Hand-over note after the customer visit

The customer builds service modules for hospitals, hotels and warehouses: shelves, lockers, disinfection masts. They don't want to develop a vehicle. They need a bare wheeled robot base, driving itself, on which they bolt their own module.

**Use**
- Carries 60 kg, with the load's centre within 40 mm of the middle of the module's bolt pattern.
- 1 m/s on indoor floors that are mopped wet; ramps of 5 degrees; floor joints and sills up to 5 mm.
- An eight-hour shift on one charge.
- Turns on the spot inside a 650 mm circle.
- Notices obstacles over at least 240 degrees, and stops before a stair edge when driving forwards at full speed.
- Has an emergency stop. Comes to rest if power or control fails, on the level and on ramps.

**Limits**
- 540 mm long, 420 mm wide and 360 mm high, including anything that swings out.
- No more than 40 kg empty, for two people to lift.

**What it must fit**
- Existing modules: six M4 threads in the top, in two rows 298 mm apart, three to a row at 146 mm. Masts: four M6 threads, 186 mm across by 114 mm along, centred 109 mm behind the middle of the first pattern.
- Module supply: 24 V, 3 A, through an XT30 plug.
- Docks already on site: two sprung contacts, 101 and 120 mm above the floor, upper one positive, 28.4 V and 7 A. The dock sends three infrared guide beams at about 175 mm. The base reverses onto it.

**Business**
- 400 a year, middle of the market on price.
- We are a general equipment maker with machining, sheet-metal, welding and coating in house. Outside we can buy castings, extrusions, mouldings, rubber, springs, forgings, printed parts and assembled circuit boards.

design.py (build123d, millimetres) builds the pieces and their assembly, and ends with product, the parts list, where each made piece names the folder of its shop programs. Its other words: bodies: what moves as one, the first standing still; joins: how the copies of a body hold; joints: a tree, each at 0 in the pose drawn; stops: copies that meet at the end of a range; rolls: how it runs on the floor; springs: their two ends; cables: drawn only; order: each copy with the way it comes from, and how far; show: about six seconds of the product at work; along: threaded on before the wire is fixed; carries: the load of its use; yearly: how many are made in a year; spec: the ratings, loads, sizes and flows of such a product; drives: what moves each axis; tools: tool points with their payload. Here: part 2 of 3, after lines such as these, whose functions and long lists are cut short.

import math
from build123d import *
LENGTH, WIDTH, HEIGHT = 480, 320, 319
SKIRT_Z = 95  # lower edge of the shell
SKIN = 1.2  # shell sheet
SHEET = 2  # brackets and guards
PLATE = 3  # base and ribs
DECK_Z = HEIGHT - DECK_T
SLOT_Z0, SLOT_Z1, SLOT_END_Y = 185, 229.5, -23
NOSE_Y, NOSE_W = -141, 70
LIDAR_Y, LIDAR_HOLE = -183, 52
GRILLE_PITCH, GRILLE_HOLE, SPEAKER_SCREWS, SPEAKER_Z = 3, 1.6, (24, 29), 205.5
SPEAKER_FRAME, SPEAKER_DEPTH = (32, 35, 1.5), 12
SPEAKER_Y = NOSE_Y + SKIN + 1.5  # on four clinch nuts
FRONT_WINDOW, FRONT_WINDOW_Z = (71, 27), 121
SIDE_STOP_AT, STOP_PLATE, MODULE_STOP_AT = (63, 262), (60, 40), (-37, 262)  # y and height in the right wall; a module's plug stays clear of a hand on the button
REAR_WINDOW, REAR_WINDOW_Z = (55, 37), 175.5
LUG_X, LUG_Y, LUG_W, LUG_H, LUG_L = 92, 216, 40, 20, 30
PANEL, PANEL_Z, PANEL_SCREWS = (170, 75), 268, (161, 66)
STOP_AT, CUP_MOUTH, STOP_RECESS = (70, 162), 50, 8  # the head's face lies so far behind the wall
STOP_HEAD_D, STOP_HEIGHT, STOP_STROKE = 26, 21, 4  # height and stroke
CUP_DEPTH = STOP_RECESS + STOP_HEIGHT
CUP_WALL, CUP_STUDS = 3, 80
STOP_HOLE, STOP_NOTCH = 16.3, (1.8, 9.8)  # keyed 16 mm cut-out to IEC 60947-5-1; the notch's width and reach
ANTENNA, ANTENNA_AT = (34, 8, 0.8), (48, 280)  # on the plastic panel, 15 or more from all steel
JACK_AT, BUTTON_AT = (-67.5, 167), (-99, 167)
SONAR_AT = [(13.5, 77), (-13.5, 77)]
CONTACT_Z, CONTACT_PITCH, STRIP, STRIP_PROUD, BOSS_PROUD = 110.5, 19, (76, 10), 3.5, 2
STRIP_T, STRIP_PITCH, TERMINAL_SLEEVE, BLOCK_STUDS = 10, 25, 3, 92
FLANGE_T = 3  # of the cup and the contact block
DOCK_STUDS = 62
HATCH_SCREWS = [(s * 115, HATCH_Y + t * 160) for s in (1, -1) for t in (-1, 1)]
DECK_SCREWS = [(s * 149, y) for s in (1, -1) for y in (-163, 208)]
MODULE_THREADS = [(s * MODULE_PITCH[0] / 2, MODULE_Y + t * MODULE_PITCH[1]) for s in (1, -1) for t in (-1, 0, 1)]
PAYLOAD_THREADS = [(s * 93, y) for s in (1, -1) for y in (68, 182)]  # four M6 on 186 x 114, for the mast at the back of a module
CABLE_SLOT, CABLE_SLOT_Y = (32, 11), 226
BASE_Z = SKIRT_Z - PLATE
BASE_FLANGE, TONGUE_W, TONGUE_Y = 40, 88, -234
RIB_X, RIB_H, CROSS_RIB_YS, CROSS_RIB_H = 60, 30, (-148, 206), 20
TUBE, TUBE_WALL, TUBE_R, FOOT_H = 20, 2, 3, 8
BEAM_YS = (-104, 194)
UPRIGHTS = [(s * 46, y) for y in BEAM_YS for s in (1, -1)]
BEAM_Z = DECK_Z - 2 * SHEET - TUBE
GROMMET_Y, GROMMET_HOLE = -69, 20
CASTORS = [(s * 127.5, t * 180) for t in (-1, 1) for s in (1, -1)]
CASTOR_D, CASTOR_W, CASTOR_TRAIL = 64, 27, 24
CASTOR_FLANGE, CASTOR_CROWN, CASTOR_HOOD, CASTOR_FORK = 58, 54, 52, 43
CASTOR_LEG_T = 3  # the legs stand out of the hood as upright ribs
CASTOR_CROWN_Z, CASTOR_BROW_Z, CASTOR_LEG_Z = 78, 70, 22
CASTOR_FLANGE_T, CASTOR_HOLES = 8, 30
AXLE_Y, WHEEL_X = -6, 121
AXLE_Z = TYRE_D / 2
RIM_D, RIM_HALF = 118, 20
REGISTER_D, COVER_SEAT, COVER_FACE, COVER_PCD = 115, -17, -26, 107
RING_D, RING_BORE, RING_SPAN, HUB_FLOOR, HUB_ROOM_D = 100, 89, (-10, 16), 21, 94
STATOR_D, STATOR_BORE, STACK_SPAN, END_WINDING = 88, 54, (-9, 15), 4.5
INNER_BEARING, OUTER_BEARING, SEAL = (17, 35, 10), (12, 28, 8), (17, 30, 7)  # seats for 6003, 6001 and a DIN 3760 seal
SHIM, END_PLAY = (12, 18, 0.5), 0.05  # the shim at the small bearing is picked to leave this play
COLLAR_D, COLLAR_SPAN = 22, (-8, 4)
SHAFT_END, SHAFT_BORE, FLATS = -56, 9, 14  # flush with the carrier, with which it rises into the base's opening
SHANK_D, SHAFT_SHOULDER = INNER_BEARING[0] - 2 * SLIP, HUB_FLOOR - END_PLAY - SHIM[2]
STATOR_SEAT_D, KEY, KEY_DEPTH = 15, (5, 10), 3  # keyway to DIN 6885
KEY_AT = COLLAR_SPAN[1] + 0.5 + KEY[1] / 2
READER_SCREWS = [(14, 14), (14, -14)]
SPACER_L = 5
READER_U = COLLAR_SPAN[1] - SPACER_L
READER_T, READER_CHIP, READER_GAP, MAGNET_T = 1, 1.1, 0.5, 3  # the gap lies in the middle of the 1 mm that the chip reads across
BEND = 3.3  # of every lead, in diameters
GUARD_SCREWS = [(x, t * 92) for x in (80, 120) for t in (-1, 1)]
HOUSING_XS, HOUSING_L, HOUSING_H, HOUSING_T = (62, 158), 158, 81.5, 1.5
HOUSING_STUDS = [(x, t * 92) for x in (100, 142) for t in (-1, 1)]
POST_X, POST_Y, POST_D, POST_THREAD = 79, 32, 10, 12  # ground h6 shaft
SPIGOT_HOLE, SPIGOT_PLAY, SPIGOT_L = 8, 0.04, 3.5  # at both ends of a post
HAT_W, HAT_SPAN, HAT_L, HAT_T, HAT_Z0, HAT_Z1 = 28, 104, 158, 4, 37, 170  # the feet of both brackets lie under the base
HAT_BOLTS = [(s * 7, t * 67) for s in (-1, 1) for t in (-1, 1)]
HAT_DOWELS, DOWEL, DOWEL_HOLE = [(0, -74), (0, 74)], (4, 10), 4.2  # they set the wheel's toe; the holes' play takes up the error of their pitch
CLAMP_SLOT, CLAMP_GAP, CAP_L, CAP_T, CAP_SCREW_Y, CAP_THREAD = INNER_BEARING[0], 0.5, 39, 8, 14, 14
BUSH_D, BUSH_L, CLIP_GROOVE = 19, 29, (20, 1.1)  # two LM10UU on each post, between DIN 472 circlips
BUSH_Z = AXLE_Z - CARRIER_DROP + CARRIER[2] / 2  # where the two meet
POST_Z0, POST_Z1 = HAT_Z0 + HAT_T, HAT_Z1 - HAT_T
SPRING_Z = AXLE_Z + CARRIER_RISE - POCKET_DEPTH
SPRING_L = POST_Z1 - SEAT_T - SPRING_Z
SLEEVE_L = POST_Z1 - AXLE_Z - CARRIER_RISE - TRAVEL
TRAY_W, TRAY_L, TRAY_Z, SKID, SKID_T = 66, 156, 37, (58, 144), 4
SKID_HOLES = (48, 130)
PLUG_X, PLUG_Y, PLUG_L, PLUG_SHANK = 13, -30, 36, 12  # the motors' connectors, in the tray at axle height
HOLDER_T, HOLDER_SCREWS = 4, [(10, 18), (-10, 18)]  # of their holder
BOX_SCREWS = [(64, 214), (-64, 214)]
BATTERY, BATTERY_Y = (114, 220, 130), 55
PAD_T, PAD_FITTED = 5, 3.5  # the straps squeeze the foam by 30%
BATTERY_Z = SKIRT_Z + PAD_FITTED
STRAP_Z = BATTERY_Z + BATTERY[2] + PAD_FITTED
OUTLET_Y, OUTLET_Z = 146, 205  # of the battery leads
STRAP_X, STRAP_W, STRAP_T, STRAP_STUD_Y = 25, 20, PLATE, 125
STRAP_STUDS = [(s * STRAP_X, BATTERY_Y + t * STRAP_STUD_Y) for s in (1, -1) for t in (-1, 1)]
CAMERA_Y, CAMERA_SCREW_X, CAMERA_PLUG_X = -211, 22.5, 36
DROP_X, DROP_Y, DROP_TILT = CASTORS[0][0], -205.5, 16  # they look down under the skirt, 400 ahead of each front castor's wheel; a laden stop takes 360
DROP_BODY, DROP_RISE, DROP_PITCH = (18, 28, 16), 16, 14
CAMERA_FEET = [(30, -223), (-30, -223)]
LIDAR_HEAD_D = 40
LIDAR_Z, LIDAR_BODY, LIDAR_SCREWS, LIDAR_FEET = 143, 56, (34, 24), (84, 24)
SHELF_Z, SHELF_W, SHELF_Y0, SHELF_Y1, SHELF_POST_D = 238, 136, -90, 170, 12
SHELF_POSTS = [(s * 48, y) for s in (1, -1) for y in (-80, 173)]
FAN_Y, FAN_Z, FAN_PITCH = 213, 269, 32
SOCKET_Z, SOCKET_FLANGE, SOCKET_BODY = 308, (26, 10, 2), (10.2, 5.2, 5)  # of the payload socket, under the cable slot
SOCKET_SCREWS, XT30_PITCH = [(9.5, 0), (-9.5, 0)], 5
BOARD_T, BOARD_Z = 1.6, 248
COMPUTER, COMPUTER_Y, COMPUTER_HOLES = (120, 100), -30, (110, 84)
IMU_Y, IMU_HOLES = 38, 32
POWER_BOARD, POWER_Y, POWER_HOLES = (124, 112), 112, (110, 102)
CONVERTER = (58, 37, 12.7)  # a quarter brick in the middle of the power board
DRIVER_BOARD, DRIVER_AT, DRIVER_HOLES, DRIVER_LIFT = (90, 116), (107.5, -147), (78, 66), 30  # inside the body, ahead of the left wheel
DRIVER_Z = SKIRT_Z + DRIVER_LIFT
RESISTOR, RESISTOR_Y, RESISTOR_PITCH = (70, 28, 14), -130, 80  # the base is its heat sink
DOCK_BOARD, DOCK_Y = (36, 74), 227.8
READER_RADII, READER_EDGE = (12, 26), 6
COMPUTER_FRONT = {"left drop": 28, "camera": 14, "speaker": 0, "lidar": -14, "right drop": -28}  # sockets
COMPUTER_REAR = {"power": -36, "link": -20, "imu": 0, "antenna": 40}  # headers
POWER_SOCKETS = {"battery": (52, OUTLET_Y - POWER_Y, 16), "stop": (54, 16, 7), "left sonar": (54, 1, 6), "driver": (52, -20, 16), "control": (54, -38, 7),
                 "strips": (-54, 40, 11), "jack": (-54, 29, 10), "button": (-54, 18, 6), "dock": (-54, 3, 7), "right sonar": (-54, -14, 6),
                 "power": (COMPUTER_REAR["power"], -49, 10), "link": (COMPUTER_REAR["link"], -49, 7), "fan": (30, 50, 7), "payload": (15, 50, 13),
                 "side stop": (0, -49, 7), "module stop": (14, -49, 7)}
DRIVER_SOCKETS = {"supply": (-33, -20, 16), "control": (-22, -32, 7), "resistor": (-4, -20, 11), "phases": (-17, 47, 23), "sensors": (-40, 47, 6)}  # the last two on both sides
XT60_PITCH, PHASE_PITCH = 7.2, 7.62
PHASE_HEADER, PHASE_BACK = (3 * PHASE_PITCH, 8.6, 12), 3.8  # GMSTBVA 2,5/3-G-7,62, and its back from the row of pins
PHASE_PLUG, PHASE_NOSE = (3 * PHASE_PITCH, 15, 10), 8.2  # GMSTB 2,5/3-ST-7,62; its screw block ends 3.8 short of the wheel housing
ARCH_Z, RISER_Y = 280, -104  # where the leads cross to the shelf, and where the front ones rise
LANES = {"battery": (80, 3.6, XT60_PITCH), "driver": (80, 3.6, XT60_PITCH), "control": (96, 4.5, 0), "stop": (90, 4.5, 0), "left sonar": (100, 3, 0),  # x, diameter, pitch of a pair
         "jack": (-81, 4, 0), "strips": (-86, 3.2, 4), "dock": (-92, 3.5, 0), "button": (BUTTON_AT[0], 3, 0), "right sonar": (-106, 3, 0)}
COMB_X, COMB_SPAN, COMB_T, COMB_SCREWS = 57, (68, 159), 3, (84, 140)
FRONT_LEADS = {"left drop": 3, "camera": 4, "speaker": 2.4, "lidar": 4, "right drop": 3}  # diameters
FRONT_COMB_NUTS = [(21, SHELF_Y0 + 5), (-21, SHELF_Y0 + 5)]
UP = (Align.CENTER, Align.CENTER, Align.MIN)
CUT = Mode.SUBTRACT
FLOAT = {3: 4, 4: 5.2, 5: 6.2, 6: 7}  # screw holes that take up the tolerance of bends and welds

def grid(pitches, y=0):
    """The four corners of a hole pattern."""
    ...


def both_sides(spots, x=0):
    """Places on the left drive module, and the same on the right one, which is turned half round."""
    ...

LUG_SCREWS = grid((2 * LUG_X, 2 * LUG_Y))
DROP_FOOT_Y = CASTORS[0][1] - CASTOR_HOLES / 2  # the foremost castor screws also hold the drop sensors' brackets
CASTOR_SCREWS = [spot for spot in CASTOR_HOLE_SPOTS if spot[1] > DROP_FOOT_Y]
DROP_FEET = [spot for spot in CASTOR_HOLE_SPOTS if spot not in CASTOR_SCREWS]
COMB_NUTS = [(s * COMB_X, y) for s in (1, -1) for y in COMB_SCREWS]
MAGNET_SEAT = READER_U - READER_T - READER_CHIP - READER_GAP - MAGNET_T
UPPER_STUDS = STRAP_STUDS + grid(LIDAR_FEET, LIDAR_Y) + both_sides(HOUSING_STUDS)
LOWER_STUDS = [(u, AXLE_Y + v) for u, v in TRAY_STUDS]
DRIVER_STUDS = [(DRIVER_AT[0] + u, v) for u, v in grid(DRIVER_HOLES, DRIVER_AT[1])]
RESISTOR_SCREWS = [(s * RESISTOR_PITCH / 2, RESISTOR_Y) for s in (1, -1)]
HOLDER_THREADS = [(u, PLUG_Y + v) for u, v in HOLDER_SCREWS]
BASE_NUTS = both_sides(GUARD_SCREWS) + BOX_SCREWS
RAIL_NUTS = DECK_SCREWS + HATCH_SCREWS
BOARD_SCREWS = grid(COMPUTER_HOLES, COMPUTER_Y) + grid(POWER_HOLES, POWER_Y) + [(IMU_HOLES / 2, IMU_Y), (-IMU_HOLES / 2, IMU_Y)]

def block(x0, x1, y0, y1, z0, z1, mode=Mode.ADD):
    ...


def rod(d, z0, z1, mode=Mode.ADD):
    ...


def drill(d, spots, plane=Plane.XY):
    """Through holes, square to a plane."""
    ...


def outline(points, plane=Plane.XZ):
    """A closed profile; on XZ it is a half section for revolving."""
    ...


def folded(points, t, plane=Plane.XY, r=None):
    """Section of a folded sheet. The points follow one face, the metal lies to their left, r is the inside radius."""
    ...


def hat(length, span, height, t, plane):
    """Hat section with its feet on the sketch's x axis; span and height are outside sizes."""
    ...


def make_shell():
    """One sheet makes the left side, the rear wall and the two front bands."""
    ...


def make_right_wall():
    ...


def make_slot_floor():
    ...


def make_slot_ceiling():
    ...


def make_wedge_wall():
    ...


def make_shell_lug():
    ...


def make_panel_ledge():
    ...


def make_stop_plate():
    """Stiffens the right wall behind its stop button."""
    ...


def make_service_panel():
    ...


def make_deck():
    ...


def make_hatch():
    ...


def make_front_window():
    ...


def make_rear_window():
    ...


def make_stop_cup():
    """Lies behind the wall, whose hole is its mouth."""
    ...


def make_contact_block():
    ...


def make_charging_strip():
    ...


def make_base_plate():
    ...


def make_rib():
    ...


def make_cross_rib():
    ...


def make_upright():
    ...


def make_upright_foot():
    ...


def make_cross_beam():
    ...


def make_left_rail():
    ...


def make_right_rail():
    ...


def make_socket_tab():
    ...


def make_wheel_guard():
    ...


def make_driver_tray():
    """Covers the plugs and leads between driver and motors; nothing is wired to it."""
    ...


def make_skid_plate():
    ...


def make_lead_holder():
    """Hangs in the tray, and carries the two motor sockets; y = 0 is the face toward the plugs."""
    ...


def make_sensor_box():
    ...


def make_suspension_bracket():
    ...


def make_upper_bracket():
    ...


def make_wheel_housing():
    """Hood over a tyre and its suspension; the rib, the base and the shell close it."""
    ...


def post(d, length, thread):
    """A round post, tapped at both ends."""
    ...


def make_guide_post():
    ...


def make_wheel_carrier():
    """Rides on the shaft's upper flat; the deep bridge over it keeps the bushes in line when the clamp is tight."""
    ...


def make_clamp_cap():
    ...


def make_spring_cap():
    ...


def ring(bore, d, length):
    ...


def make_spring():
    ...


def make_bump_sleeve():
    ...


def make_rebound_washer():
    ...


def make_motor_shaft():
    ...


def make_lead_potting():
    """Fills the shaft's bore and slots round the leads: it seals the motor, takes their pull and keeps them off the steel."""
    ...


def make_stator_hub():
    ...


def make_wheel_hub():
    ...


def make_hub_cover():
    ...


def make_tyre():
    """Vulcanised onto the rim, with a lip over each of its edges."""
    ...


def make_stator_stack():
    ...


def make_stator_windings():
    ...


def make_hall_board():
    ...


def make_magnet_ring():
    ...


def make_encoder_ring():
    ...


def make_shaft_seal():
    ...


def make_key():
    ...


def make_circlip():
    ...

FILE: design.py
def make_bush():
    with BuildPart() as bush:
        rod(BUSH_D, 0, BUSH_L)
        chamfer(bush.edges().filter_by(GeomType.CIRCLE), 0.4)
        for z in (3.5, BUSH_L - 4.8):
            add(Pos(0, 0, z) * ring(BUSH_D - 1, BUSH_D + 1, 1.3), mode=CUT)  # ring grooves
        for z in (0, BUSH_L - 0.6):
            rod(15.4, z, z + 0.6, CUT)  # the end seals lie below the faces
        drill(POST_D + 0.04, [(0, 0)])
    return bush.part


def make_bush_circlip():
    outer, width, lug, gap = CLIP_GROOVE[0] / 2, 2.2, 4.1, 5
    with BuildPart() as clip:
        with BuildSketch():
            Circle(outer)
            with Locations((0, -0.2 * width)):
                Circle(outer - 0.8 * width, mode=CUT)
            with PolarLocations(outer, 2, -123, 132):
                Rectangle(2 * lug - 0.4, 4.4)
            Circle(outer, mode=Mode.INTERSECT)
            Rectangle(gap, 2 * outer, align=(Align.CENTER, Align.MAX), mode=CUT)
        extrude(amount=1)
        drill(2, [(s * (gap / 2 + 2), -6.6) for s in (1, -1)])
    return clip.part


def bearing_rings(size):
    bore, d, w = size
    split = bore + 0.32 * (d - bore)
    with BuildPart() as inner:
        rod(split, 0, w)
        drill(bore, [(0, 0)])
        chamfer(inner.edges().filter_by(GeomType.CIRCLE).sort_by(SortBy.RADIUS)[:2], 0.3)
    with BuildPart() as outer:
        rod(d, 0, w)
        chamfer(outer.edges().filter_by(GeomType.CIRCLE), 0.3)
        drill(split + 0.5, [(0, 0)])
        for z in (0, w - 0.3):
            rod(d - 0.3 * (d - bore), z, z + 0.3, CUT)  # the seals lie below the faces
    return inner.part, outer.part


# ---- Castor: z = 0 is the floor under the swivel axis, and the wheel trails at +y

def make_castor_flange():
    z = BASE_Z - CASTOR_FLANGE_T
    with BuildPart() as flange:
        rod(CASTOR_FLANGE, z, BASE_Z)
        with GridLocations(CASTOR_HOLES, CASTOR_HOLES, 2, 2):
            rod(6, z, BASE_Z, CUT)
        rod(32, z - 3, z)  # upper ball race
        rod(12, CASTOR_CROWN_Z - 5, z)  # king pin
        rod(32, CASTOR_CROWN_Z - 5, CASTOR_CROWN_Z - 2.1)  # lower ball race
    return flange.part


def make_castor_fork():
    x, top, back, heel = CASTOR_FORK / 2, BASE_Z - CASTOR_FLANGE_T - 0.5, CASTOR_TRAIL + 16, CASTOR_TRAIL - 6
    with BuildPart() as fork:
        rod(CASTOR_HOOD, CASTOR_LEG_Z, CASTOR_CROWN_Z)
        with Locations((0, 0, CASTOR_CROWN_Z - 2)):
            Cone(CASTOR_HOOD / 2, CASTOR_CROWN / 2, 2, align=UP)  # blends the hood into the crown
        rod(CASTOR_HOOD - 4, CASTOR_LEG_Z, CASTOR_CROWN_Z - 2, CUT)
        block(-x, x, heel - 1, back, CASTOR_LEG_Z, CASTOR_CROWN_Z)
        block(CASTOR_LEG_T - x, x - CASTOR_LEG_T, 0, back, CASTOR_LEG_Z, CASTOR_CROWN_Z - 2, CUT)
        extrude(outline([(-CASTOR_HOOD / 2, CASTOR_BROW_Z), (-CASTOR_HOOD / 2, 0), (heel, 0), (heel, CASTOR_LEG_Z)], Plane.YZ), CASTOR_HOOD, both=True, mode=CUT)
        rod(CASTOR_CROWN, CASTOR_CROWN_Z, top)
        rod(33, top - 2.55, top, CUT)
        rod(12.1, CASTOR_CROWN_Z - 2, top, CUT)
        with Locations(Location((0, CASTOR_TRAIL, CASTOR_D / 2), (0, 90, 0))):
            rod(8, -x, x)
            rod(10, x, x + 6)  # axle ends
            rod(10, -x - 6, -x)
    return fork.part


def make_castor_wheel():
    with BuildPart() as wheel:
        Cylinder(CASTOR_D / 2, CASTOR_W)
        fillet(wheel.edges().filter_by(GeomType.CIRCLE), 12)
        Cylinder(7, CASTOR_FORK - 2 * CASTOR_LEG_T - 0.4)
        drill(8.1, [(0, 0)])
    return wheel.part


# ---- Inside the body

def make_battery():
    with BuildPart() as pack:
        Box(*BATTERY, align=UP)
        fillet(pack.edges(), 4)
        with Locations(Location((BATTERY[0] / 2, OUTLET_Y - BATTERY_Y, OUTLET_Z - BATTERY_Z), (0, 90, 0))):
            rod(14, 0, 4)  # lead outlet
    return pack.part


def make_battery_pad():
    with BuildPart() as foam:
        Box(STRAP_W, BATTERY[1] - 10, PAD_T, align=UP)
    return foam.part


def make_battery_strap():
    with BuildPart() as strap:
        extrude(hat(2 * STRAP_STUD_Y + 18, BATTERY[1] + 2 * STRAP_T + 2, STRAP_Z + STRAP_T - SKIRT_Z, STRAP_T, Plane.YZ), STRAP_W / 2, both=True)
        drill(FLOAT[4], [(0, STRAP_STUD_Y), (0, -STRAP_STUD_Y)])
    return strap.part


def make_camera_bracket():
    y, top, x, camera = CAMERA_Y + SHEET, FRONT_WINDOW_Z + 15 - SKIRT_Z, CAMERA_PLUG_X + 12, FRONT_WINDOW_Z - SKIRT_Z
    with BuildPart() as bracket:
        extrude(folded([(TONGUE_Y + 2, 0), (y, 0), (y, top)], SHEET, Plane.YZ), TONGUE_W / 2, both=True)
        block(-x, x, CAMERA_Y, y, 8, top)
        drill(5.4, CAMERA_FEET)  # for M4 clinch nuts
        drill(3.4, [(s * CAMERA_SCREW_X, camera) for s in (1, -1)], Plane.XZ)
        drill(12, [(CAMERA_PLUG_X, camera)], Plane.XZ)
    return bracket.part


def drop_seat():
    """Where a drop sensor sits on its bracket; z points along the beam."""
    return Rot(90 + DROP_TILT, 0, 0) * Pos(0, DROP_RISE)


def make_drop_bracket():
    """Its upright leans forward; y = 0 is the corner of the bend."""
    top, screws = (drop_seat() * Pos(0, DROP_BODY[1] / 2)).position, DROP_FOOT_Y - DROP_Y
    x, heel = CASTOR_HOLES / 2, screws + 9
    with BuildPart() as bracket:
        extrude(folded([(top.Y, top.Z), (0, 0), (heel, 0)], SHEET, Plane.YZ), DROP_BODY[0] / 2 + 1, both=True)
        block(-x - 9, x + 9, 2 * SHEET, heel, 0, SHEET)
        drill(6.6, [(x, screws), (-x, screws)])
        with Locations(drop_seat()):
            rod(6, 0, -SHEET, CUT)  # for the lead
            with GridLocations(0, DROP_PITCH, 1, 2):
                rod(3.4, 0, -SHEET, CUT)
    return bracket.part


def make_lidar_bracket():
    with BuildPart() as bracket:
        extrude(hat(LIDAR_FEET[0] + 16, LIDAR_BODY + 4, LIDAR_Z - SKIRT_Z, SHEET, Plane.XZ), 20, both=True)
        drill(FLOAT[4], grid(LIDAR_FEET))
        drill(3.4, grid(LIDAR_SCREWS))
    return bracket.part


def make_shelf_post():
    return post(SHELF_POST_D, SHELF_Z - SKIRT_Z, 5)


def make_shelf():
    """Its rear corners are cut back, so that the shell lifts past it with all its fittings."""
    (post_x, post_y), x, fan = SHELF_POSTS[1], SHELF_W / 2, FAN_Z - SHELF_Z
    with BuildPart() as shelf:
        extrude(folded([(x, -12), (x, SHEET), (-x, SHEET), (-x, -12)], SHEET, Plane.XZ.offset(-SHELF_Y0)), SHELF_Y0 - SHELF_Y1)
        block(-post_x - 8, post_x + 8, SHELF_Y1, post_y + 8, 0, SHEET)
        extrude(folded([(SHELF_Y1, 0), (FAN_Y + SHEET, 0), (FAN_Y + SHEET, fan + 23)], SHEET, Plane.YZ), 23, both=True)
        drill(5.5, SHELF_POSTS)
        drill(4.2, BOARD_SCREWS + COMB_NUTS + FRONT_COMB_NUTS)  # for M3 clinch standoffs and nuts
        drill(37, [(0, fan)], Plane.XZ)
        drill(4.2, grid((FAN_PITCH, FAN_PITCH), fan), Plane.XZ)  # for M3 clinch nuts
    return shelf.part


def cable_comb(side):
    """Holds the leads that rise on one side of the shelf: each is pushed through a narrow slot into its seat."""
    lanes = {name: lane for name, lane in LANES.items() if lane[0] * side > 0}
    reach = max(abs(x) for x, _, _ in lanes.values()) + 6
    with BuildPart() as comb:
        with BuildSketch():
            with Locations((side * (COMB_X - 5 + reach) / 2, sum(COMB_SPAN) / 2)):
                RectangleRounded(reach - COMB_X + 5, COMB_SPAN[1] - COMB_SPAN[0], 2)
            for name, (x, d, pitch) in lanes.items():
                with Locations((x, POWER_Y + POWER_SOCKETS[name][1])):
                    if pitch:
                        SlotCenterToCenter(pitch, d + 0.4, rotation=90, mode=CUT)
                    else:
                        Circle(d / 2 + 0.2, mode=CUT)
                    Rectangle(reach, 0.8 * d, align=(Align.MIN if side > 0 else Align.MAX, Align.CENTER), mode=CUT)
        extrude(amount=COMB_T)
        drill(3.6, COMB_NUTS)
    return comb.part


def make_left_comb():
    return cable_comb(1)


def make_right_comb():
    return cable_comb(-1)


def keyhole(d, way):
    """A lead's seat in a sketch, with the narrow slot through which it is pushed in."""
    Circle(d / 2 + 0.2, mode=CUT)
    Rectangle(20, 0.8 * d, way, (Align.MIN, Align.CENTER), CUT)


def make_front_comb():
    y0, y1 = RISER_Y - 6, SHELF_Y0 + 10
    with BuildPart() as comb:
        with BuildSketch():
            with Locations((0, (y0 + y1) / 2)):
                RectangleRounded(68, y1 - y0, 2)
            for name, d in FRONT_LEADS.items():
                with Locations((COMPUTER_FRONT[name], RISER_Y)):
                    keyhole(d, -90)
        extrude(amount=COMB_T)
        drill(3.6, FRONT_COMB_NUTS)
    return comb.part


def circuit_board(size, d, spots):
    with BuildPart() as board:
        with BuildSketch():
            RectangleRounded(*size, 3)
        extrude(amount=BOARD_T)
        drill(d, spots)
    return board.part


def make_power_board():
    return circuit_board(POWER_BOARD, 3.2, grid(POWER_HOLES))


def make_payload_converter():
    with BuildPart() as converter:
        Box(*CONVERTER, align=UP)
    return converter.part


def make_driver_board():
    return circuit_board(DRIVER_BOARD, 3.2, grid(DRIVER_HOLES))


def make_dock_board():
    return circuit_board(DOCK_BOARD, 4.3, [(0, DOCK_STUDS / 2), (0, -DOCK_STUDS / 2)])


def make_encoder_board():
    with BuildPart() as board:
        with BuildSketch():
            Circle(READER_RADII[1])
            with Locations((READER_EDGE, 0)):
                Rectangle(STATOR_D, STATOR_D, align=(Align.MAX, Align.CENTER), mode=CUT)
            Circle(READER_RADII[0], mode=CUT)
        extrude(amount=READER_T)
        drill(3.2, READER_SCREWS)
    return board.part


def make_computer():
    y = COMPUTER[1] / 2
    with BuildPart() as computer:
        add(circuit_board(COMPUTER, 3.2, grid(COMPUTER_HOLES)))
        for x in COMPUTER_FRONT.values():
            block(x - 6, x + 6, -y, 14 - y, BOARD_T, BOARD_T + 8)  # sockets at the front edge
        for x in COMPUTER_REAR.values():
            block(x - 5, x + 5, y - 10, y - 4, BOARD_T, BOARD_T + 7)  # keyed headers
        block(42, 58, -20, 1, BOARD_T, BOARD_T + 13)  # network socket for the payload
        block(-16, 16, -16, 16, BOARD_T, BOARD_T + 3)  # processor
    return computer.part


def make_computer_heat_sink():
    with BuildPart() as sink:
        block(-35, 35, -28, 28, 0, 4)
        with GridLocations(5.7, 0, 13, 1):
            block(-0.8, 0.8, -28, 28, 4, 20)
    return sink.part


def make_inertial_unit():
    with BuildPart() as unit:
        add(circuit_board((IMU_HOLES + 8, 22), 3.2, [(IMU_HOLES / 2, 0), (-IMU_HOLES / 2, 0)]))
        block(-8, 8, -2, 9, BOARD_T, BOARD_T + 3)  # shielded sensor
        block(-5, 5, -10, -4, BOARD_T, BOARD_T + 7)  # keyed header
    return unit.part


def make_lidar_housing():
    collar, top = SLOT_Z0 - LIDAR_Z - 0.5, SLOT_Z1 - LIDAR_Z - 3
    with BuildPart() as housing:
        with BuildSketch():
            RectangleRounded(LIDAR_BODY, LIDAR_BODY, 8)
        extrude(amount=collar - 6)
        rod(LIDAR_HOLE - 4, 0, collar)
        rod(LIDAR_HEAD_D, 0, top)
        fillet(housing.edges().group_by(Axis.Z)[-1], 2)
        rod(LIDAR_HEAD_D - 4, collar - 4, top - 2, CUT)  # room for the mirror
        rod(8.1, 0, collar, CUT)
        rod(24.6, 12, 20.4, CUT)  # scan motor
        with Locations(*grid(LIDAR_SCREWS)):
            rod(3, 0, 6, CUT)
    return housing.part


def make_lidar_mirror():
    z = SLOT_Z0 - LIDAR_Z - 4.3
    with BuildPart() as mirror_head:
        rod(30, z, z + 40)
        extrude(outline([(-15, z + 10), (15, z + 40), (-15, z + 40)], Plane.YZ), 15, both=True, mode=CUT)
        rod(8, 12.2, z)
        rod(24, 12.2, 20.2)
        rod(30, z + 40, z + 41)
        rod(4, z + 10, z + 40)
    return mirror_head.part


def make_depth_camera():
    with BuildPart() as camera:
        with BuildSketch():
            SlotOverall(90, 25)
        extrude(amount=25)
        with Locations((-25, 0), (0, 0), (25, 0)):
            rod(10, 24, 25, CUT)  # two imagers and the projector
        with GridLocations(2 * CAMERA_SCREW_X, 0, 2, 1):
            rod(3, 0, 6, CUT)
    return camera.part


def make_drop_sensor():
    with BuildPart() as sensor:
        Box(*DROP_BODY, align=UP)
        fillet(sensor.edges().filter_by(Axis.Z), 2)
        with Locations((0, -10, DROP_BODY[2])):
            rod(6, 0, 2)  # lens
        with GridLocations(0, DROP_PITCH, 1, 2):
            rod(3, 0, 6, CUT)
    return sensor.part


def make_brake_resistor():
    with BuildPart() as resistor:
        Box(*RESISTOR, align=UP)
        fillet(resistor.edges().filter_by(Axis.X).group_by(Axis.Z)[-1], 2)
        Box(RESISTOR_PITCH + 10, RESISTOR[1], PLATE, align=UP)
        drill(3.5, [(RESISTOR_PITCH / 2, 0), (-RESISTOR_PITCH / 2, 0)])
    return resistor.part


def make_motor_socket():
    with BuildPart() as socket:
        rod(16, -PLUG_SHANK, 0)
        rod(20, 0, 2)
        rod(14, 2, 10)
        rod(11, 2, 10, CUT)
        block(-0.8, 0.8, 4.6, 6, 2, 10)  # key
    return socket.part


def make_motor_plug():
    with BuildPart() as plug:
        rod(19, 2.5, 16)  # coupling ring
        rod(16, 16, PLUG_L)
        chamfer(plug.edges().filter_by(GeomType.CIRCLE).group_by(Axis.Z)[-1], 2)
        rod(14, 2.5, 10, CUT)
        rod(10.8, 3, 10)
        block(-0.9, 0.9, 4.5, 6, 3, 10, CUT)  # keyway
    return plug.part


def make_bridge_plug():
    """Closes the stop circuit under a module that has no stop button."""
    with BuildPart() as plug:
        rod(19, 2.5, 16)
        chamfer(plug.edges().filter_by(GeomType.CIRCLE).group_by(Axis.Z)[-1], 2)
        rod(14, 2.5, 10, CUT)
        rod(10.8, 3, 10)
        block(-0.9, 0.9, 4.5, 6, 3, 10, CUT)  # keyway
    return plug.part


def make_phase_header():
    """z = 0 is the board, and y = 0 the row of pins."""
    w, t, top = PHASE_HEADER
    with BuildPart() as header:
        block(-w / 2, w / 2, -PHASE_BACK, t - PHASE_BACK, 0, top)
        block(0.8 - w / 2, w / 2 - 0.8, 1 - PHASE_BACK, t - PHASE_BACK - 1.4, top - PHASE_NOSE - 0.2, top, CUT)
    return header.part


def make_phase_plug():
    (w, t, h), seat = PHASE_PLUG, PHASE_HEADER[2]
    with BuildPart() as plug:
        block(-w / 2, w / 2, -PHASE_BACK, t - PHASE_BACK, seat, seat + h)
        block(0.9 - w / 2, w / 2 - 0.9, 1.1 - PHASE_BACK, PHASE_HEADER[1] - PHASE_BACK - 1.5, seat - PHASE_NOSE, seat)
        with GridLocations(PHASE_PITCH, 0, 3, 1):
            block(-1.5, 1.5, -2, 2, seat + h - 7, seat + h, CUT)  # wire entries
        with Locations(Location((0, t - PHASE_BACK, seat + h / 2), (90, 0, 0))), GridLocations(PHASE_PITCH, 0, 3, 1):
            rod(4, 0, 4, CUT)  # wells of the clamping screws
    return plug.part


def make_speaker():
    with BuildPart() as speaker:
        with BuildSketch():
            RectangleRounded(*SPEAKER_FRAME[:2], 3)
        extrude(amount=SPEAKER_FRAME[2])
        revolve(outline([(0, SPEAKER_FRAME[2]), (15, SPEAKER_FRAME[2]), (10, 7), (10, SPEAKER_DEPTH), (0, SPEAKER_DEPTH)]), Axis.Z)
        revolve(outline([(0, 0), (14, 0), (5, 4), (0, 3)]), Axis.Z, mode=CUT)
        drill(2.5, grid(SPEAKER_SCREWS))
    return speaker.part


def make_antenna():
    with BuildPart() as antenna:
        Box(*ANTENNA, align=UP)
    return antenna.part


def make_fan_frame():
    with BuildPart() as frame:
        with BuildSketch():
            RectangleRounded(40, 40, 3.4)
            Circle(37.4 / 2, mode=CUT)
        extrude(amount=10)
        rod(21, 0, 2)
        with PolarLocations(14.5, 3, -90):
            Box(10, 3.8, 2, align=UP)
        drill(3.5, grid((FAN_PITCH, FAN_PITCH)))
    return frame.part


def make_fan_rotor():
    with BuildPart() as rotor:
        with PolarLocations(14, 7), Locations((0, 0, 6)):
            Box(10, 9, 0.8, rotation=(38, 0, 0))
        Cylinder(18, 10, align=UP, mode=Mode.INTERSECT)
        rod(21, 2.4, 9.5)
    return rotor.part


# ---- Controls and sensors in the rear and right walls: z = 0 is the face that they sit on

def make_stop_body():
    with BuildPart() as body:
        rod(20, 0, 5)
        rod(16, -10, 0)
        block(0.15 - STOP_NOTCH[0] / 2, STOP_NOTCH[0] / 2 - 0.15, 0, STOP_NOTCH[1] - 0.3, 0.5 - CUP_WALL, 0)  # key
        rod(13.3, -1, 5, CUT)
        rod(15, -28, -10)  # two contact blocks
        with GridLocations(7, 7, 2, 2):
            block(-1.4, 1.4, -0.25, 0.25, -34, -28)
    return body.part


def make_stop_head():
    with BuildPart() as head:
        rod(STOP_HEAD_D, 10, STOP_HEIGHT)
        fillet(head.edges().group_by(Axis.Z)[-1], 2.5)
        rod(13.1, 3, 10)
    return head.part


def make_button_body():
    with BuildPart() as body:
        rod(22, 0, 3)
        chamfer(body.edges().sort_by(Axis.Z)[-1], 0.6)
        rod(19, -16, 0)
        rod(17, -30, -16)
        with GridLocations(4.75, 0, 3, 1):
            block(-0.25, 0.25, -1.4, 1.4, -37, -30)
        rod(16.2, -3, 3, CUT)
    return body.part


def make_button_cap():
    with BuildPart() as cap:
        rod(16, -0.5, 3.2)
        fillet(cap.edges().sort_by(Axis.Z)[-1], 0.25)
    return cap.part


def make_barrel_socket():
    with BuildPart() as socket:
        block(-5, 5, -5.5, 5.5, 0, 0.8)
        rod(8, -14, 0)
        rod(5.7, -9, 0.8, CUT)  # for a 5.5 x 2.5 barrel plug
        rod(2.5, -9, -1)
        with GridLocations(4, 0, 2, 1):
            block(-0.25, 0.25, -1.2, 1.2, -19, -14)
    return socket.part


def make_payload_socket():
    """XT30, female: the charger's barrel plug does not go in, and the mating plug passes the cable slot."""
    top = SOCKET_FLANGE[2] + 6
    with BuildPart() as socket:
        with BuildSketch():
            RectangleRounded(*SOCKET_FLANGE[:2], 3)
        extrude(amount=SOCKET_FLANGE[2])
        with BuildSketch():
            RectangleRounded(*SOCKET_BODY[:2], 0.5)
        extrude(amount=-SOCKET_BODY[2])
        with BuildSketch() as nose:
            Rectangle(9, 4)
            chamfer(nose.vertices().group_by(Axis.X)[0], 1.2)  # key
        extrude(amount=top)
        with GridLocations(XT30_PITCH, 0, 2, 1):
            rod(2, 1, top, CUT)
            rod(2.4, -SOCKET_BODY[2] - 3, -SOCKET_BODY[2])  # solder cups
        drill(3.2, SOCKET_SCREWS)
    return socket.part


def make_sonar():
    with BuildPart() as sonar:
        rod(20, 0, 1.5)
        fillet(sonar.edges().sort_by(Axis.Z)[-1], 0.8)
        rod(16, -16, 0)
        rod(12, -1.5, 1.5, CUT)
    return sonar.part


def make_ring_terminal():
    with BuildPart() as terminal:
        rod(6, 0, 0.8)
        block(0, 12, -2, 2, 0, 0.8)
        block(6, 14, -2, 2, 0, 4)  # crimp barrel
        drill(3.2, [(0, 0)])
    return terminal.part


def make_grommet():
    with BuildPart() as grommet:
        rod(25, 0, 2)
        rod(22, -PLATE - 2, -PLATE)
        fillet(grommet.edges().filter_by(GeomType.CIRCLE), 0.8)
        rod(GROMMET_HOLE, -PLATE, 0)
        drill(15, [(0, 0)])
    return grommet.part


# ---- Standard fasteners

def hexagon(across, z):
    with BuildSketch(Plane.XY.offset(z)) as shape:
        RegularPolygon(across / 2, 6, major_radius=False)
    return shape.sketch


def screw(standard, d, length):
    """ISO4762 cap, ISO7380 button, flanged button, ISO10642 countersunk or low-head screw with a hexagon socket."""
    r, tip = d / 2, 0.12 * d
    if standard == "ISO4762":
        head, top = {2: 3.8, 3: 5.5, 5: 8.5, 6: 10}[d] / 2, d
        crown = [(r, 0), (head, 0), (head, 0.9 * top), (0.9 * head, top)]
    elif standard == "ISO7380":
        head, top = {3: 5.7, 4: 7.6, 5: 9.5, 6: 10.5}[d] / 2, 0.55 * d
        crown = [(r, 0), (head, 0), (head, 0.15 * top), (0.9 * head, 0.45 * top), (0.7 * head, 0.78 * top), (0.45 * head, top)]
    elif standard == "flanged":
        head, top = 1.18 * d, 0.55 * d
        crown = [(r, 0), (head, 0), (head, 0.3 * top), (0.75 * head, 0.35 * top), (0.6 * head, 0.78 * top), (0.4 * head, top)]
    elif standard == "low":
        head, top = d, d / 3
        crown = [(r, 0), (head, 0), (head, top)]
    else:
        head, top = 1.12 * d, 0
        crown = [(r, r - head), (head, 0)]
    with BuildPart() as bolt:
        revolve(outline([(0, -length), (r - tip, -length), (r, tip - length), *crown, (0, top)]), Axis.Z)
        extrude(hexagon(0.65 * d, top), -0.4 * d, mode=CUT)
    return bolt.part


def nut(d, across, height, flange=0):
    with BuildPart() as piece:
        extrude(hexagon(across, 0), height)
        if flange:
            rod(flange, 0, 1)
        drill(d, [(0, 0)])
    return piece.part


def clinch_nut(d, shank, body, height):
    with BuildPart() as piece:
        rod(body, 0, height)
        rod(shank, -0.9, 0)
        drill(d, [(0, 0)])
    return piece.part


def weld_nut(d):
    """DIN 929, M5 or M6."""
    with BuildPart() as piece:
        extrude(hexagon(d + 5, 0), d - 1)
        rod(d + 2, -0.7, 0)
        drill(d, [(0, 0)])
    return piece.part


def clinch_stud(d, length):
    with BuildPart() as stud:
        rod(d, 0, length)
        chamfer(stud.edges().group_by(Axis.Z)[-1], 0.12 * d)
    return stud.part


def standoff(length):
    """Hexagon, M3 at both ends."""
    across, depth = 5.5, 8
    with BuildPart() as piece:
        rod(1.18 * across, 0, length)
        chamfer(piece.edges().filter_by(GeomType.CIRCLE), 0.08 * across)
        with BuildSketch():
            RegularPolygon(across / 2, 6, major_radius=False, rotation=30)
        extrude(amount=length, mode=Mode.INTERSECT)
        rod(3, 0, depth, CUT)
        rod(3, length - depth, length, CUT)
    return piece.part


def dowel(d, length):
    with BuildPart() as pin:
        rod(d, 0, length)
        chamfer(pin.edges().filter_by(GeomType.CIRCLE), 0.1 * d)
    return pin.part


def weld_stud(length):
    with BuildPart() as stud:
        rod(5.5, 0, 1)
        rod(3.5, 1, 2)
        rod(4, 2, length)
        chamfer(stud.edges().group_by(Axis.Z)[-1], 0.4)
    return stud.part


# ---- Places

OVER = Rot(180, 0, 0)
HALF_TURN = Rot(0, 0, 180)
TO_REAR = Plane(origin=(0, 0, 0), x_dir=(-1, 0, 0), z_dir=(0, 1, 0)).location  # z points to the rear, y up
TO_FRONT = Rot(90, 0, 0)  # z points to the front, y up
MODULES = [Pos(0, AXLE_Y, 0) * Rot(0, 0, turn) for turn in (0, 180)]  # left, right
WHEELS = [module * Pos(WHEEL_X, 0, AXLE_Z) * Rot(0, 90, 0) for module in MODULES]
POSTS = [module * Pos(POST_X, t * POST_Y) for module in MODULES for t in (-1, 1)]
SWIVELS = [Pos(x, y) * Rot(0, 0, 0 if y < 0 else 180) for x, y in CASTORS]
STOP = (*STOP_AT, CUP_DEPTH)
TO_RIGHT = Plane(origin=(0, 0, 0), x_dir=(0, -1, 0), z_dir=(-1, 0, 0)).location  # z points to the right, y up
SIDE_STOP, MODULE_STOP = [Pos(-WIDTH / 2, y, z) for y, z in (SIDE_STOP_AT, MODULE_STOP_AT)]
STRIP_ZS = (CONTACT_Z + CONTACT_PITCH / 2, CONTACT_Z - CONTACT_PITCH / 2)
BLOCK_BACK = STRIP_T - STRIP_PROUD + 2.5
SHORT_STUDS = [(STOP_AT[0], STOP_AT[1] + t * CUP_STUDS / 2) for t in (1, -1)] + [(s * BLOCK_STUDS / 2, CONTACT_Z) for s in (1, -1)]
LONG_STUDS = [(0, REAR_WINDOW_Z + t * DOCK_STUDS / 2) for t in (1, -1)]
DOCK_DEPTH = LENGTH / 2 - DOCK_Y + BOARD_T
TERMINAL_DEPTH = STRIP_T - STRIP_PROUD + TERMINAL_SLEEVE
DROP_BRACKETS = [Pos(s * DROP_X, DROP_Y, SKIRT_Z) for s in (1, -1)]
PLUGS = [Pos(s * PLUG_X, PLUG_Y, AXLE_Z) * TO_REAR for s in (1, -1)]

PHASE_SEATS = [Pos(*DRIVER_AT, DRIVER_Z + BOARD_T) * Pos(s * DRIVER_SOCKETS["phases"][0], DRIVER_SOCKETS["phases"][1]) for s in (1, -1)]


def rear(x, z, depth=0):
    """On the rear wall, looking out; depth counts inward from its outer face."""
    return Pos(x, LENGTH / 2 - depth, z) * TO_REAR


def behind(x, z, depth):
    """The same, looking in."""
    return Pos(x, LENGTH / 2 - depth, z) * TO_FRONT


def above(spots, z):
    return [Pos(x, y, z) for x, y in spots]


def below(spots, z):
    return [Pos(x, y, z) * OVER for x, y in spots]


def copies(piece, places):
    return [place * piece for place in places]


if __name__ == "__main__":
    inner_rings, outer_rings = bearing_rings(INNER_BEARING), bearing_rings(OUTER_BEARING)
    inner_seats = [wheel * Pos(0, 0, COLLAR_SPAN[0] - INNER_BEARING[2]) for wheel in WHEELS]
    outer_seats = [wheel * Pos(0, 0, HUB_FLOOR) for wheel in WHEELS]
    flange_nut = nut(4, 7, 4.6, 10)
    hat_bolts, slides = both_sides(HAT_BOLTS, POST_X), [module * Pos(POST_X, 0) for module in MODULES]
    assembly = Compound(children=[
        Pos(0, 0, BASE_Z) * make_base_plate(),  # Base plate-1
        *copies(make_rib(), [Pos(s * RIB_X - PLATE / 2, sum(CROSS_RIB_YS) / 2, SKIRT_Z) * Plane.YZ.location for s in (1, -1)]),  # Rib
        *copies(make_cross_rib(), [Pos(0, y + PLATE / 2, SKIRT_Z) * TO_FRONT for y in CROSS_RIB_YS]),  # Cross rib
        *copies(weld_nut(5), above(BASE_NUTS, SKIRT_Z)),  # Base nut
        *copies(weld_nut(5), above(hat_bolts, SKIRT_Z)),  # Bracket nut
        *copies(clinch_stud(4, 12), above(UPPER_STUDS, BASE_Z) + below(LOWER_STUDS, SKIRT_Z)),  # Base stud
        *copies(clinch_stud(3, 10), above(DRIVER_STUDS, BASE_Z)),  # Driver stud
        *copies(dowel(*DOWEL), below(both_sides(HAT_DOWELS, POST_X), SKIRT_Z)),  # Bracket dowel
        Pos(0, GROMMET_Y, SKIRT_Z) * make_grommet(),  # Grommet-1

        *copies(make_castor_flange(), SWIVELS),  # Castor flange
        *copies(make_castor_fork(), SWIVELS),  # Castor fork
        *copies(make_castor_wheel(), [s * Pos(0, CASTOR_TRAIL, CASTOR_D / 2) * Rot(0, 90, 0) for s in SWIVELS]),  # Castor wheel
        *copies(screw("ISO7380", 6, 10), above(CASTOR_SCREWS, SKIRT_Z)),  # Castor screw
        *copies(make_drop_bracket(), DROP_BRACKETS),  # Drop bracket
        *copies(make_drop_sensor(), [p * drop_seat() for p in DROP_BRACKETS]),  # Drop sensor
        *copies(screw("ISO7380", 3, 6), [p * drop_seat() * q for p in DROP_BRACKETS for q in below([(0, DROP_PITCH / 2), (0, -DROP_PITCH / 2)], -SHEET)]),  # Drop screw
        *copies(screw("ISO7380", 6, 12), above(DROP_FEET, SKIRT_Z + SHEET)),  # Long castor screw

        *copies(make_motor_shaft(), WHEELS),  # Motor shaft
        *copies(make_key(), [w * Pos(0, STATOR_SEAT_D / 2 - KEY_DEPTH, KEY_AT) * Rot(-90, 0, 90) for w in WHEELS]),  # Key
        *copies(make_stator_hub(), WHEELS),  # Stator hub
        *copies(make_circlip(), [w * Pos(0, 0, STACK_SPAN[1]) for w in WHEELS]),  # Circlip
        *copies(ring(*SHIM), [w * Pos(0, 0, SHAFT_SHOULDER) for w in WHEELS]),  # Bearing shim
        *copies(make_lead_potting(), WHEELS),  # Lead potting
        *copies(make_stator_stack(), WHEELS),  # Motor stator
        *copies(make_stator_windings(), WHEELS),  # Motor windings
        *copies(make_hall_board(), WHEELS),  # Motor Hall sensors
        *copies(ring(3.2, 6, SPACER_L), [w * p for w in WHEELS for p in above(READER_SCREWS, READER_U)]),  # Encoder spacer
        *copies(make_encoder_board(), [w * Pos(0, 0, READER_U) * OVER for w in WHEELS]),  # Encoder board
        *copies(screw("low", 3, 12), [w * p for w in WHEELS for p in below(READER_SCREWS, READER_U - READER_T)]),  # Encoder screw
        *copies(make_wheel_hub(), WHEELS),  # Wheel hub
        *copies(make_tyre(), WHEELS),  # Tyre
        *copies(make_magnet_ring(), WHEELS),  # Motor rotor
        *copies(make_hub_cover(), WHEELS),  # Hub cover
        *copies(make_encoder_ring(), [w * Pos(0, 0, MAGNET_SEAT) for w in WHEELS]),  # Encoder magnet
        *copies(make_shaft_seal(), [w * Pos(0, 0, COVER_FACE) for w in WHEELS]),  # Shaft seal
        *copies(inner_rings[0], inner_seats),  # Cover bearing inner ring
        *copies(inner_rings[1], inner_seats),  # Cover bearing outer ring
        *copies(outer_rings[0], outer_seats),  # Hub bearing inner ring
        *copies(outer_rings[1], outer_seats),  # Hub bearing outer ring
        *copies(screw("ISO7380", 3, 8), [w * p * Pos(0, 0, -RIM_HALF) * OVER for w in WHEELS for p in PolarLocations(COVER_PCD / 2, 6)]),  # Cover screw

        *copies(make_wheel_carrier(), [s * Pos(0, 0, AXLE_Z) for s in slides]),  # Wheel carrier
        *copies(make_clamp_cap(), [s * Pos(0, 0, AXLE_Z - FLATS / 2 - CAP_T) for s in slides]),  # Clamp cap
        *copies(screw("ISO4762", 5, 20), below(both_sides([(0, -CAP_SCREW_Y), (0, CAP_SCREW_Y)], POST_X), AXLE_Z - FLATS / 2 - CAP_T)),  # Clamp screw
        *copies(make_bush(), [p * Pos(0, 0, z) for p in POSTS for z in (BUSH_Z, BUSH_Z - BUSH_L)]),  # Bush
        *copies(make_bush_circlip(), [p * Pos(0, 0, z) for p in POSTS for z in (BUSH_Z + BUSH_L, BUSH_Z - BUSH_L - 1)]),  # Bush circlip
        *copies(make_suspension_bracket(), [s * Pos(0, 0, BASE_Z - HAT_T) for s in slides]),  # Suspension bracket
        *copies(make_upper_bracket(), [s * Pos(0, 0, BASE_Z - HAT_T) for s in slides]),  # Upper bracket
        *copies(make_guide_post(), [p * Pos(0, 0, POST_Z0 - SPIGOT_L) for p in POSTS]),  # Guide post
        *copies(screw("flanged", 5, 10), [p * Pos(0, 0, HAT_Z0) * OVER for p in POSTS]),  # Lower post screw
        *copies(screw("flanged", 5, 10), [p * Pos(0, 0, HAT_Z1) for p in POSTS]),  # Upper post screw
        *copies(make_rebound_washer(), [p * Pos(0, 0, POST_Z0) for p in POSTS]),  # Rebound washer
        *copies(make_bump_sleeve(), [p * Pos(0, 0, POST_Z1 - SLEEVE_L) for p in POSTS]),  # Bump sleeve
        *copies(make_spring(), [s * Pos(0, 0, SPRING_Z) for s in slides]),  # Spring
        *copies(make_spring_cap(), [s * Pos(0, 0, SPRING_Z + SPRING_L) for s in slides]),  # Spring cap
        *copies(screw("ISO7380", 5, 12), [s * Pos(0, 0, HAT_Z1) for s in slides]),  # Spring cap screw
        *copies(screw("ISO4762", 5, 16), below(hat_bolts, BASE_Z - 2 * HAT_T)),  # Bracket bolt
        *copies(make_wheel_guard(), [m * Pos(0, 0, BASE_Z) for m in MODULES]),  # Wheel guard
        *copies(screw("ISO7380", 5, 10), below(both_sides(GUARD_SCREWS), BASE_Z - SHEET)),  # Guard screw
        *copies(make_wheel_housing(), [m * Pos(0, 0, SKIRT_Z) for m in MODULES]),  # Wheel housing
        *copies(flange_nut, above(both_sides(HOUSING_STUDS), SKIRT_Z + HOUSING_T)),  # Housing nut

        *copies(standoff(DRIVER_LIFT), above(DRIVER_STUDS, SKIRT_Z)),  # Driver spacer
        Pos(*DRIVER_AT, DRIVER_Z) * make_driver_board(),  # Driver board-1
        *copies(screw("ISO7380", 3, 6), above(DRIVER_STUDS, DRIVER_Z + BOARD_T)),  # Driver screw
        *copies(make_phase_header(), PHASE_SEATS),  # Phase header
        *copies(make_phase_plug(), PHASE_SEATS),  # Phase plug
        Pos(0, RESISTOR_Y, SKIRT_Z) * make_brake_resistor(),  # Brake resistor-1
        *copies(screw("ISO7380", 3, 6), above(RESISTOR_SCREWS, SKIRT_Z + PLATE)),  # Resistor screw
        Pos(0, PLUG_Y, BASE_Z) * make_lead_holder(),  # Lead holder-1
        *copies(screw("ISO7380", 3, 6), below(HOLDER_THREADS, BASE_Z - PLATE)),  # Holder screw
        *copies(make_motor_socket(), PLUGS),  # Motor socket
        *copies(nut(16, 19, 3), [p * Pos(0, 0, -HOLDER_T) * OVER for p in PLUGS]),  # Motor socket nut
        *copies(make_motor_plug(), PLUGS),  # Motor plug

        Pos(0, AXLE_Y, BASE_Z) * make_driver_tray(),  # Driver tray-1
        Pos(0, AXLE_Y, TRAY_Z - SKID_T) * make_skid_plate(),  # Skid plate-1
        *copies(screw("ISO7380", 3, 6), above(grid(SKID_HOLES, AXLE_Y), TRAY_Z + SHEET)),  # Skid screw
        *copies(flange_nut, below(LOWER_STUDS, BASE_Z - SHEET)),  # Tray nut
        Pos(0, 0, BASE_Z) * make_sensor_box(),  # Sensor box-1
        *copies(screw("ISO7380", 5, 10), below(BOX_SCREWS, BASE_Z - SHEET)),  # Box screw

        *copies(make_battery_pad(), [Pos(s * STRAP_X, BATTERY_Y, z) for z in (SKIRT_Z, STRAP_Z - PAD_T) for s in (1, -1)]),  # Battery pad
        Pos(0, BATTERY_Y, BATTERY_Z) * make_battery(),  # Battery-1
        *copies(make_battery_strap(), [Pos(s * STRAP_X, BATTERY_Y, SKIRT_Z) for s in (1, -1)]),  # Battery strap
        *copies(flange_nut, above(STRAP_STUDS, SKIRT_Z + STRAP_T)),  # Strap nut

        Pos(0, 0, SKIRT_Z) * make_camera_bracket(),  # Camera bracket-1
        *copies(clinch_nut(4, 5.4, 7.9, 2), above(CAMERA_FEET, SKIRT_Z + SHEET)),  # Camera nut
        *copies(screw("ISO7380", 4, 8), below(CAMERA_FEET, BASE_Z)),  # Camera screw
        Pos(0, CAMERA_Y, FRONT_WINDOW_Z) * TO_FRONT * make_depth_camera(),  # Depth camera-1
        *copies(screw("ISO7380", 3, 6), [Pos(s * CAMERA_SCREW_X, CAMERA_Y + SHEET, FRONT_WINDOW_Z) * TO_REAR for s in (1, -1)]),  # Sensor screw
        Pos(0, LIDAR_Y, SKIRT_Z) * make_lidar_bracket(),  # Lidar bracket-1
        *copies(flange_nut, above(grid(LIDAR_FEET, LIDAR_Y), SKIRT_Z + SHEET)),  # Foot nut
        Pos(0, LIDAR_Y, LIDAR_Z) * make_lidar_housing(),  # Lidar housing-1
        Pos(0, LIDAR_Y, LIDAR_Z) * make_lidar_mirror(),  # Lidar mirror-1
        *copies(screw("ISO7380", 3, 6), below(grid(LIDAR_SCREWS, LIDAR_Y), LIDAR_Z - SHEET)),  # Lidar screw

        Pos(0, 0, 0) * make_shell(),  # Shell-1
        Pos(-WIDTH / 2, 0, 0) * make_right_wall(),  # Right wall-1
        Pos(0, 0, SLOT_Z0 - SKIN) * make_slot_floor(),  # Slot floor-1
        Pos(0, 0, SLOT_Z1) * make_slot_ceiling(),  # Slot ceiling-1
        Pos(0, 0, SPEAKER_Z) * make_wedge_wall(),  # Wedge wall-1
        *copies(make_shell_lug(), LUGS := [Rot(0, 0, turn) * Pos(s * LUG_X, SKIN - LENGTH / 2, SKIRT_Z) for turn in (0, 180) for s in (1, -1)]),  # Shell lug
        *copies(clinch_nut(4, 5.4, 7.9, 2), [lug * Pos(0, LENGTH / 2 - SKIN - LUG_Y, PLATE) for lug in LUGS]),  # Lug nut
        *copies(screw("ISO7380", 4, 10), below(LUG_SCREWS, BASE_Z)),  # Lug screw
        behind(0, PANEL_Z, SKIN) * make_panel_ledge(),  # Panel ledge-1
        rear(0, PANEL_Z, SKIN) * make_service_panel(),  # Service panel-1
        *copies(screw("ISO10642", 2.5, 5), [rear(x, z, SKIN - SHEET) for x, z in grid(PANEL_SCREWS, PANEL_Z)]),  # Panel screw
        Pos(0, -LENGTH / 2, FRONT_WINDOW_Z) * TO_FRONT * make_front_window(),  # Front window-1
        rear(0, REAR_WINDOW_Z) * make_rear_window(),  # Rear window-1
        behind(*ANTENNA_AT, SKIN) * make_antenna(),  # Antenna-1
        *copies(clinch_nut(2, 4.2, 6.3, 1.5), [Pos(x, NOSE_Y + SKIN, z) * TO_REAR for x, z in grid(SPEAKER_SCREWS, SPEAKER_Z)]),  # Speaker nut
        Pos(0, SPEAKER_Y, SPEAKER_Z) * TO_REAR * make_speaker(),  # Speaker-1
        *copies(screw("ISO4762", 2, 4), [Pos(x, SPEAKER_Y + SPEAKER_FRAME[2], z) * TO_REAR for x, z in grid(SPEAKER_SCREWS, SPEAKER_Z)]),  # Speaker screw

        *copies(weld_stud(10), [behind(x, z, SKIN) for x, z in SHORT_STUDS]),  # Short stud
        *copies(weld_stud(20), [behind(x, z, SKIN) for x, z in LONG_STUDS]),  # Long stud
        *copies(flange_nut, [behind(x, z, SKIN + FLANGE_T) for x, z in SHORT_STUDS] + [behind(x, z, DOCK_DEPTH) for x, z in LONG_STUDS]),  # Stud nut
        *copies(ring(4.3, 8, 10), [behind(x, z, SKIN + 1) for x, z in LONG_STUDS]),  # Dock spacer
        rear(0, REAR_WINDOW_Z, DOCK_DEPTH) * make_dock_board(),  # Dock board-1
        rear(*STOP_AT) * make_stop_cup(),  # Stop cup-1
        SIDE_STOP * Pos(SKIN, 0, 0) * Plane.YZ.location * make_stop_plate(),  # Stop plate-1
        *copies(make_stop_body(), [rear(*STOP), SIDE_STOP * TO_RIGHT]),  # Stop button body
        *copies(make_stop_head(), [rear(*STOP), SIDE_STOP * TO_RIGHT]),  # Stop button head
        *copies(nut(16, 19, 4), [behind(*STOP_AT, CUP_DEPTH + CUP_WALL), SIDE_STOP * Pos(SKIN + SHEET, 0, 0) * Plane.YZ.location]),  # Stop button nut
        MODULE_STOP * TO_RIGHT * make_motor_socket(),  # Module stop socket-1
        MODULE_STOP * Pos(SKIN, 0, 0) * Plane.YZ.location * nut(16, 19, 3),  # Module stop nut-1
        MODULE_STOP * TO_RIGHT * make_bridge_plug(),  # Bridge plug-1
        rear(*BUTTON_AT) * make_button_body(),  # Power button body-1
        rear(*BUTTON_AT) * make_button_cap(),  # Power button cap-1
        behind(*BUTTON_AT, SKIN) * nut(19, 22, 3),  # Power button nut-1
        rear(*JACK_AT) * make_barrel_socket(),  # Charge socket-1
        behind(*JACK_AT, SKIN) * nut(8, 11, 2),  # Charge socket nut-1
        *copies(make_sonar(), [rear(x, z) for x, z in SONAR_AT]),  # Sonar
        *copies(nut(16, 19, 3), [behind(x, z, SKIN) for x, z in SONAR_AT]),  # Sonar nut
        rear(0, CONTACT_Z) * make_contact_block(),  # Contact block-1
        *copies(make_charging_strip(), [rear(0, z, STRIP_T - STRIP_PROUD) for z in STRIP_ZS]),  # Charging strip
        *copies(screw("ISO7380", 3, 8), [behind(x, z, BLOCK_BACK) for z in STRIP_ZS for x in (0, STRIP_PITCH)]),  # Strip screw
        *copies(ring(3.2, 6, TERMINAL_SLEEVE), [rear(-STRIP_PITCH, z, TERMINAL_DEPTH) for z in STRIP_ZS]),  # Terminal sleeve
        *copies(make_ring_terminal(), [behind(-STRIP_PITCH, z, TERMINAL_DEPTH) * HALF_TURN for z in STRIP_ZS]),  # Ring terminal
        *copies(screw("ISO7380", 3, 8), [behind(-STRIP_PITCH, z, TERMINAL_DEPTH + 0.8) for z in STRIP_ZS]),  # Terminal screw

        *copies(make_shelf_post(), above(SHELF_POSTS, SKIRT_Z)),  # Shelf post
        *copies(screw("ISO7380", 5, 12), below(SHELF_POSTS, BASE_Z) + above(SHELF_POSTS, SHELF_Z + SHEET)),  # Shelf screw
        Pos(0, 0, SHELF_Z) * make_shelf(),  # Shelf-1
        *copies(ring(3, 4.2, BOARD_Z - SHELF_Z), above(BOARD_SCREWS, SHELF_Z)),  # Standoff
        *copies(clinch_nut(3, 4.2, 6.3, 1.5), below(COMB_NUTS, SHELF_Z) + above(FRONT_COMB_NUTS, SHELF_Z + SHEET)),  # Comb nut
        Pos(0, 0, SHELF_Z + SHEET) * make_left_comb(),  # Left comb-1
        Pos(0, 0, SHELF_Z + SHEET) * make_right_comb(),  # Right comb-1
        Pos(0, 0, SHELF_Z - COMB_T) * make_front_comb(),  # Front comb-1
        *copies(screw("ISO7380", 3, 8), above(COMB_NUTS, SHELF_Z + SHEET + COMB_T) + below(FRONT_COMB_NUTS, SHELF_Z - COMB_T)),  # Comb screw
        Pos(0, COMPUTER_Y, BOARD_Z) * make_computer(),  # Computer-1
        Pos(0, COMPUTER_Y, BOARD_Z + BOARD_T + 3) * make_computer_heat_sink(),  # Computer heat sink-1
        Pos(0, IMU_Y, BOARD_Z) * make_inertial_unit(),  # Inertial unit-1
        Pos(0, POWER_Y, BOARD_Z) * make_power_board(),  # Power board-1
        Pos(0, POWER_Y, BOARD_Z + BOARD_T) * make_payload_converter(),  # Payload converter-1
        *copies(screw("ISO7380", 3, 6), above(BOARD_SCREWS, BOARD_Z + BOARD_T)),  # Board screw
        Pos(0, FAN_Y, FAN_Z) * TO_FRONT * make_fan_frame(),  # Fan frame-1
        Pos(0, FAN_Y, FAN_Z) * TO_FRONT * make_fan_rotor(),  # Fan rotor-1
        *copies(clinch_nut(3, 4.2, 6.3, 1.5), [Pos(x, FAN_Y + SHEET, z) * TO_REAR for x, z in grid((FAN_PITCH, FAN_PITCH), FAN_Z)]),  # Fan nut
        *copies(screw("ISO4762", 3, 16), [Pos(x, FAN_Y - 10, z) * TO_FRONT for x, z in grid((FAN_PITCH, FAN_PITCH), FAN_Z)]),  # Fan screw

        *copies(make_upright_foot(), above(UPRIGHTS, SKIRT_Z)),  # Upright foot
        *copies(make_upright(), above(UPRIGHTS, SKIRT_Z + FOOT_H)),  # Upright
        *copies(make_cross_beam(), [Pos(0, y, BEAM_Z + TUBE / 2) * Rot(0, 90, 0) for y in BEAM_YS]),  # Cross beam
        Pos(0, 0, DECK_Z) * make_left_rail(),  # Left rail-1
        Pos(0, 0, DECK_Z) * make_right_rail(),  # Right rail-1
        *copies(weld_nut(6), below(PAYLOAD_THREADS, DECK_Z - SHEET)),  # Payload nut
        *copies(clinch_nut(3, 4.2, 6.3, 1.5), below(sorted(RAIL_NUTS, reverse=True), DECK_Z - SHEET)),  # Rail nut
        *copies(clinch_nut(4, 5.4, 7.9, 2), below(MODULE_THREADS, DECK_Z - SHEET)),  # Module nut
        Pos(0, CABLE_SLOT_Y, SOCKET_Z) * make_socket_tab(),  # Socket tab-1
        Pos(0, CABLE_SLOT_Y, SOCKET_Z) * make_payload_socket(),  # Payload socket-1
        *copies(screw("ISO7380", 3, 6), [Pos(x, CABLE_SLOT_Y + y, SOCKET_Z + SOCKET_FLANGE[2]) for x, y in SOCKET_SCREWS]),  # Socket screw
        *copies(screw("ISO7380", 6, 12), below(UPRIGHTS, BASE_Z)),  # Upright screw
        Pos(0, 0, DECK_Z) * make_deck(),  # Deck-1
        *copies(screw("ISO4762", 3, 8), above(DECK_SCREWS, HEIGHT)),  # Deck screw
        Pos(0, 0, DECK_Z) * make_hatch(),  # Hatch-1
        *copies(screw("ISO10642", 3, 8), above(HATCH_SCREWS, HEIGHT)),  # Hatch screw
    ])


# ---- Cables

def way(d, corners, body="frame"):
    """Points and directions along straight runs, each corner rounded to a little over three diameters."""
    corners = [Vector(p) for p in corners]
    runs = [(b - a).normalized() for a, b in zip(corners, corners[1:])]
    r, marks = BEND * d, [(corners[0], runs[0])]
    for p, a, b in zip(corners[1:], runs, runs[1:]):
        half = math.radians(a.get_angle(b)) / 2
        marks += [(p - a * r * math.tan(half), a), (p + (b - a).normalized() * r * (1 / math.cos(half) - 1), (a + b).normalized()), (p + b * r * math.tan(half), b)]
    return [[body, [round(v, 2) for v in p], [round(v, 3) for v in a]] for p, a in marks + [(corners[-1], runs[-1])]]


def lead(d, colour, *corners, body="frame"):
    return {"d": d, "finish": f"{colour} rubber", "through": way(d, corners, body)}


def socket(name, shift=0):
    """Just inside the mouth of a socket of the power board."""
    x, y, height = POWER_SOCKETS[name]
    return x, POWER_Y + y + shift, BOARD_Z + BOARD_T + height - 1


def driver_socket(name, side=1, shift=0):
    x, y, height = DRIVER_SOCKETS[name]
    return DRIVER_AT[0] + side * x + shift, DRIVER_AT[1] + y, DRIVER_Z + BOARD_T + height - 1


def header(name):
    return COMPUTER_REAR[name], COMPUTER_Y + COMPUTER[1] / 2 - 7, BOARD_Z + BOARD_T + 7
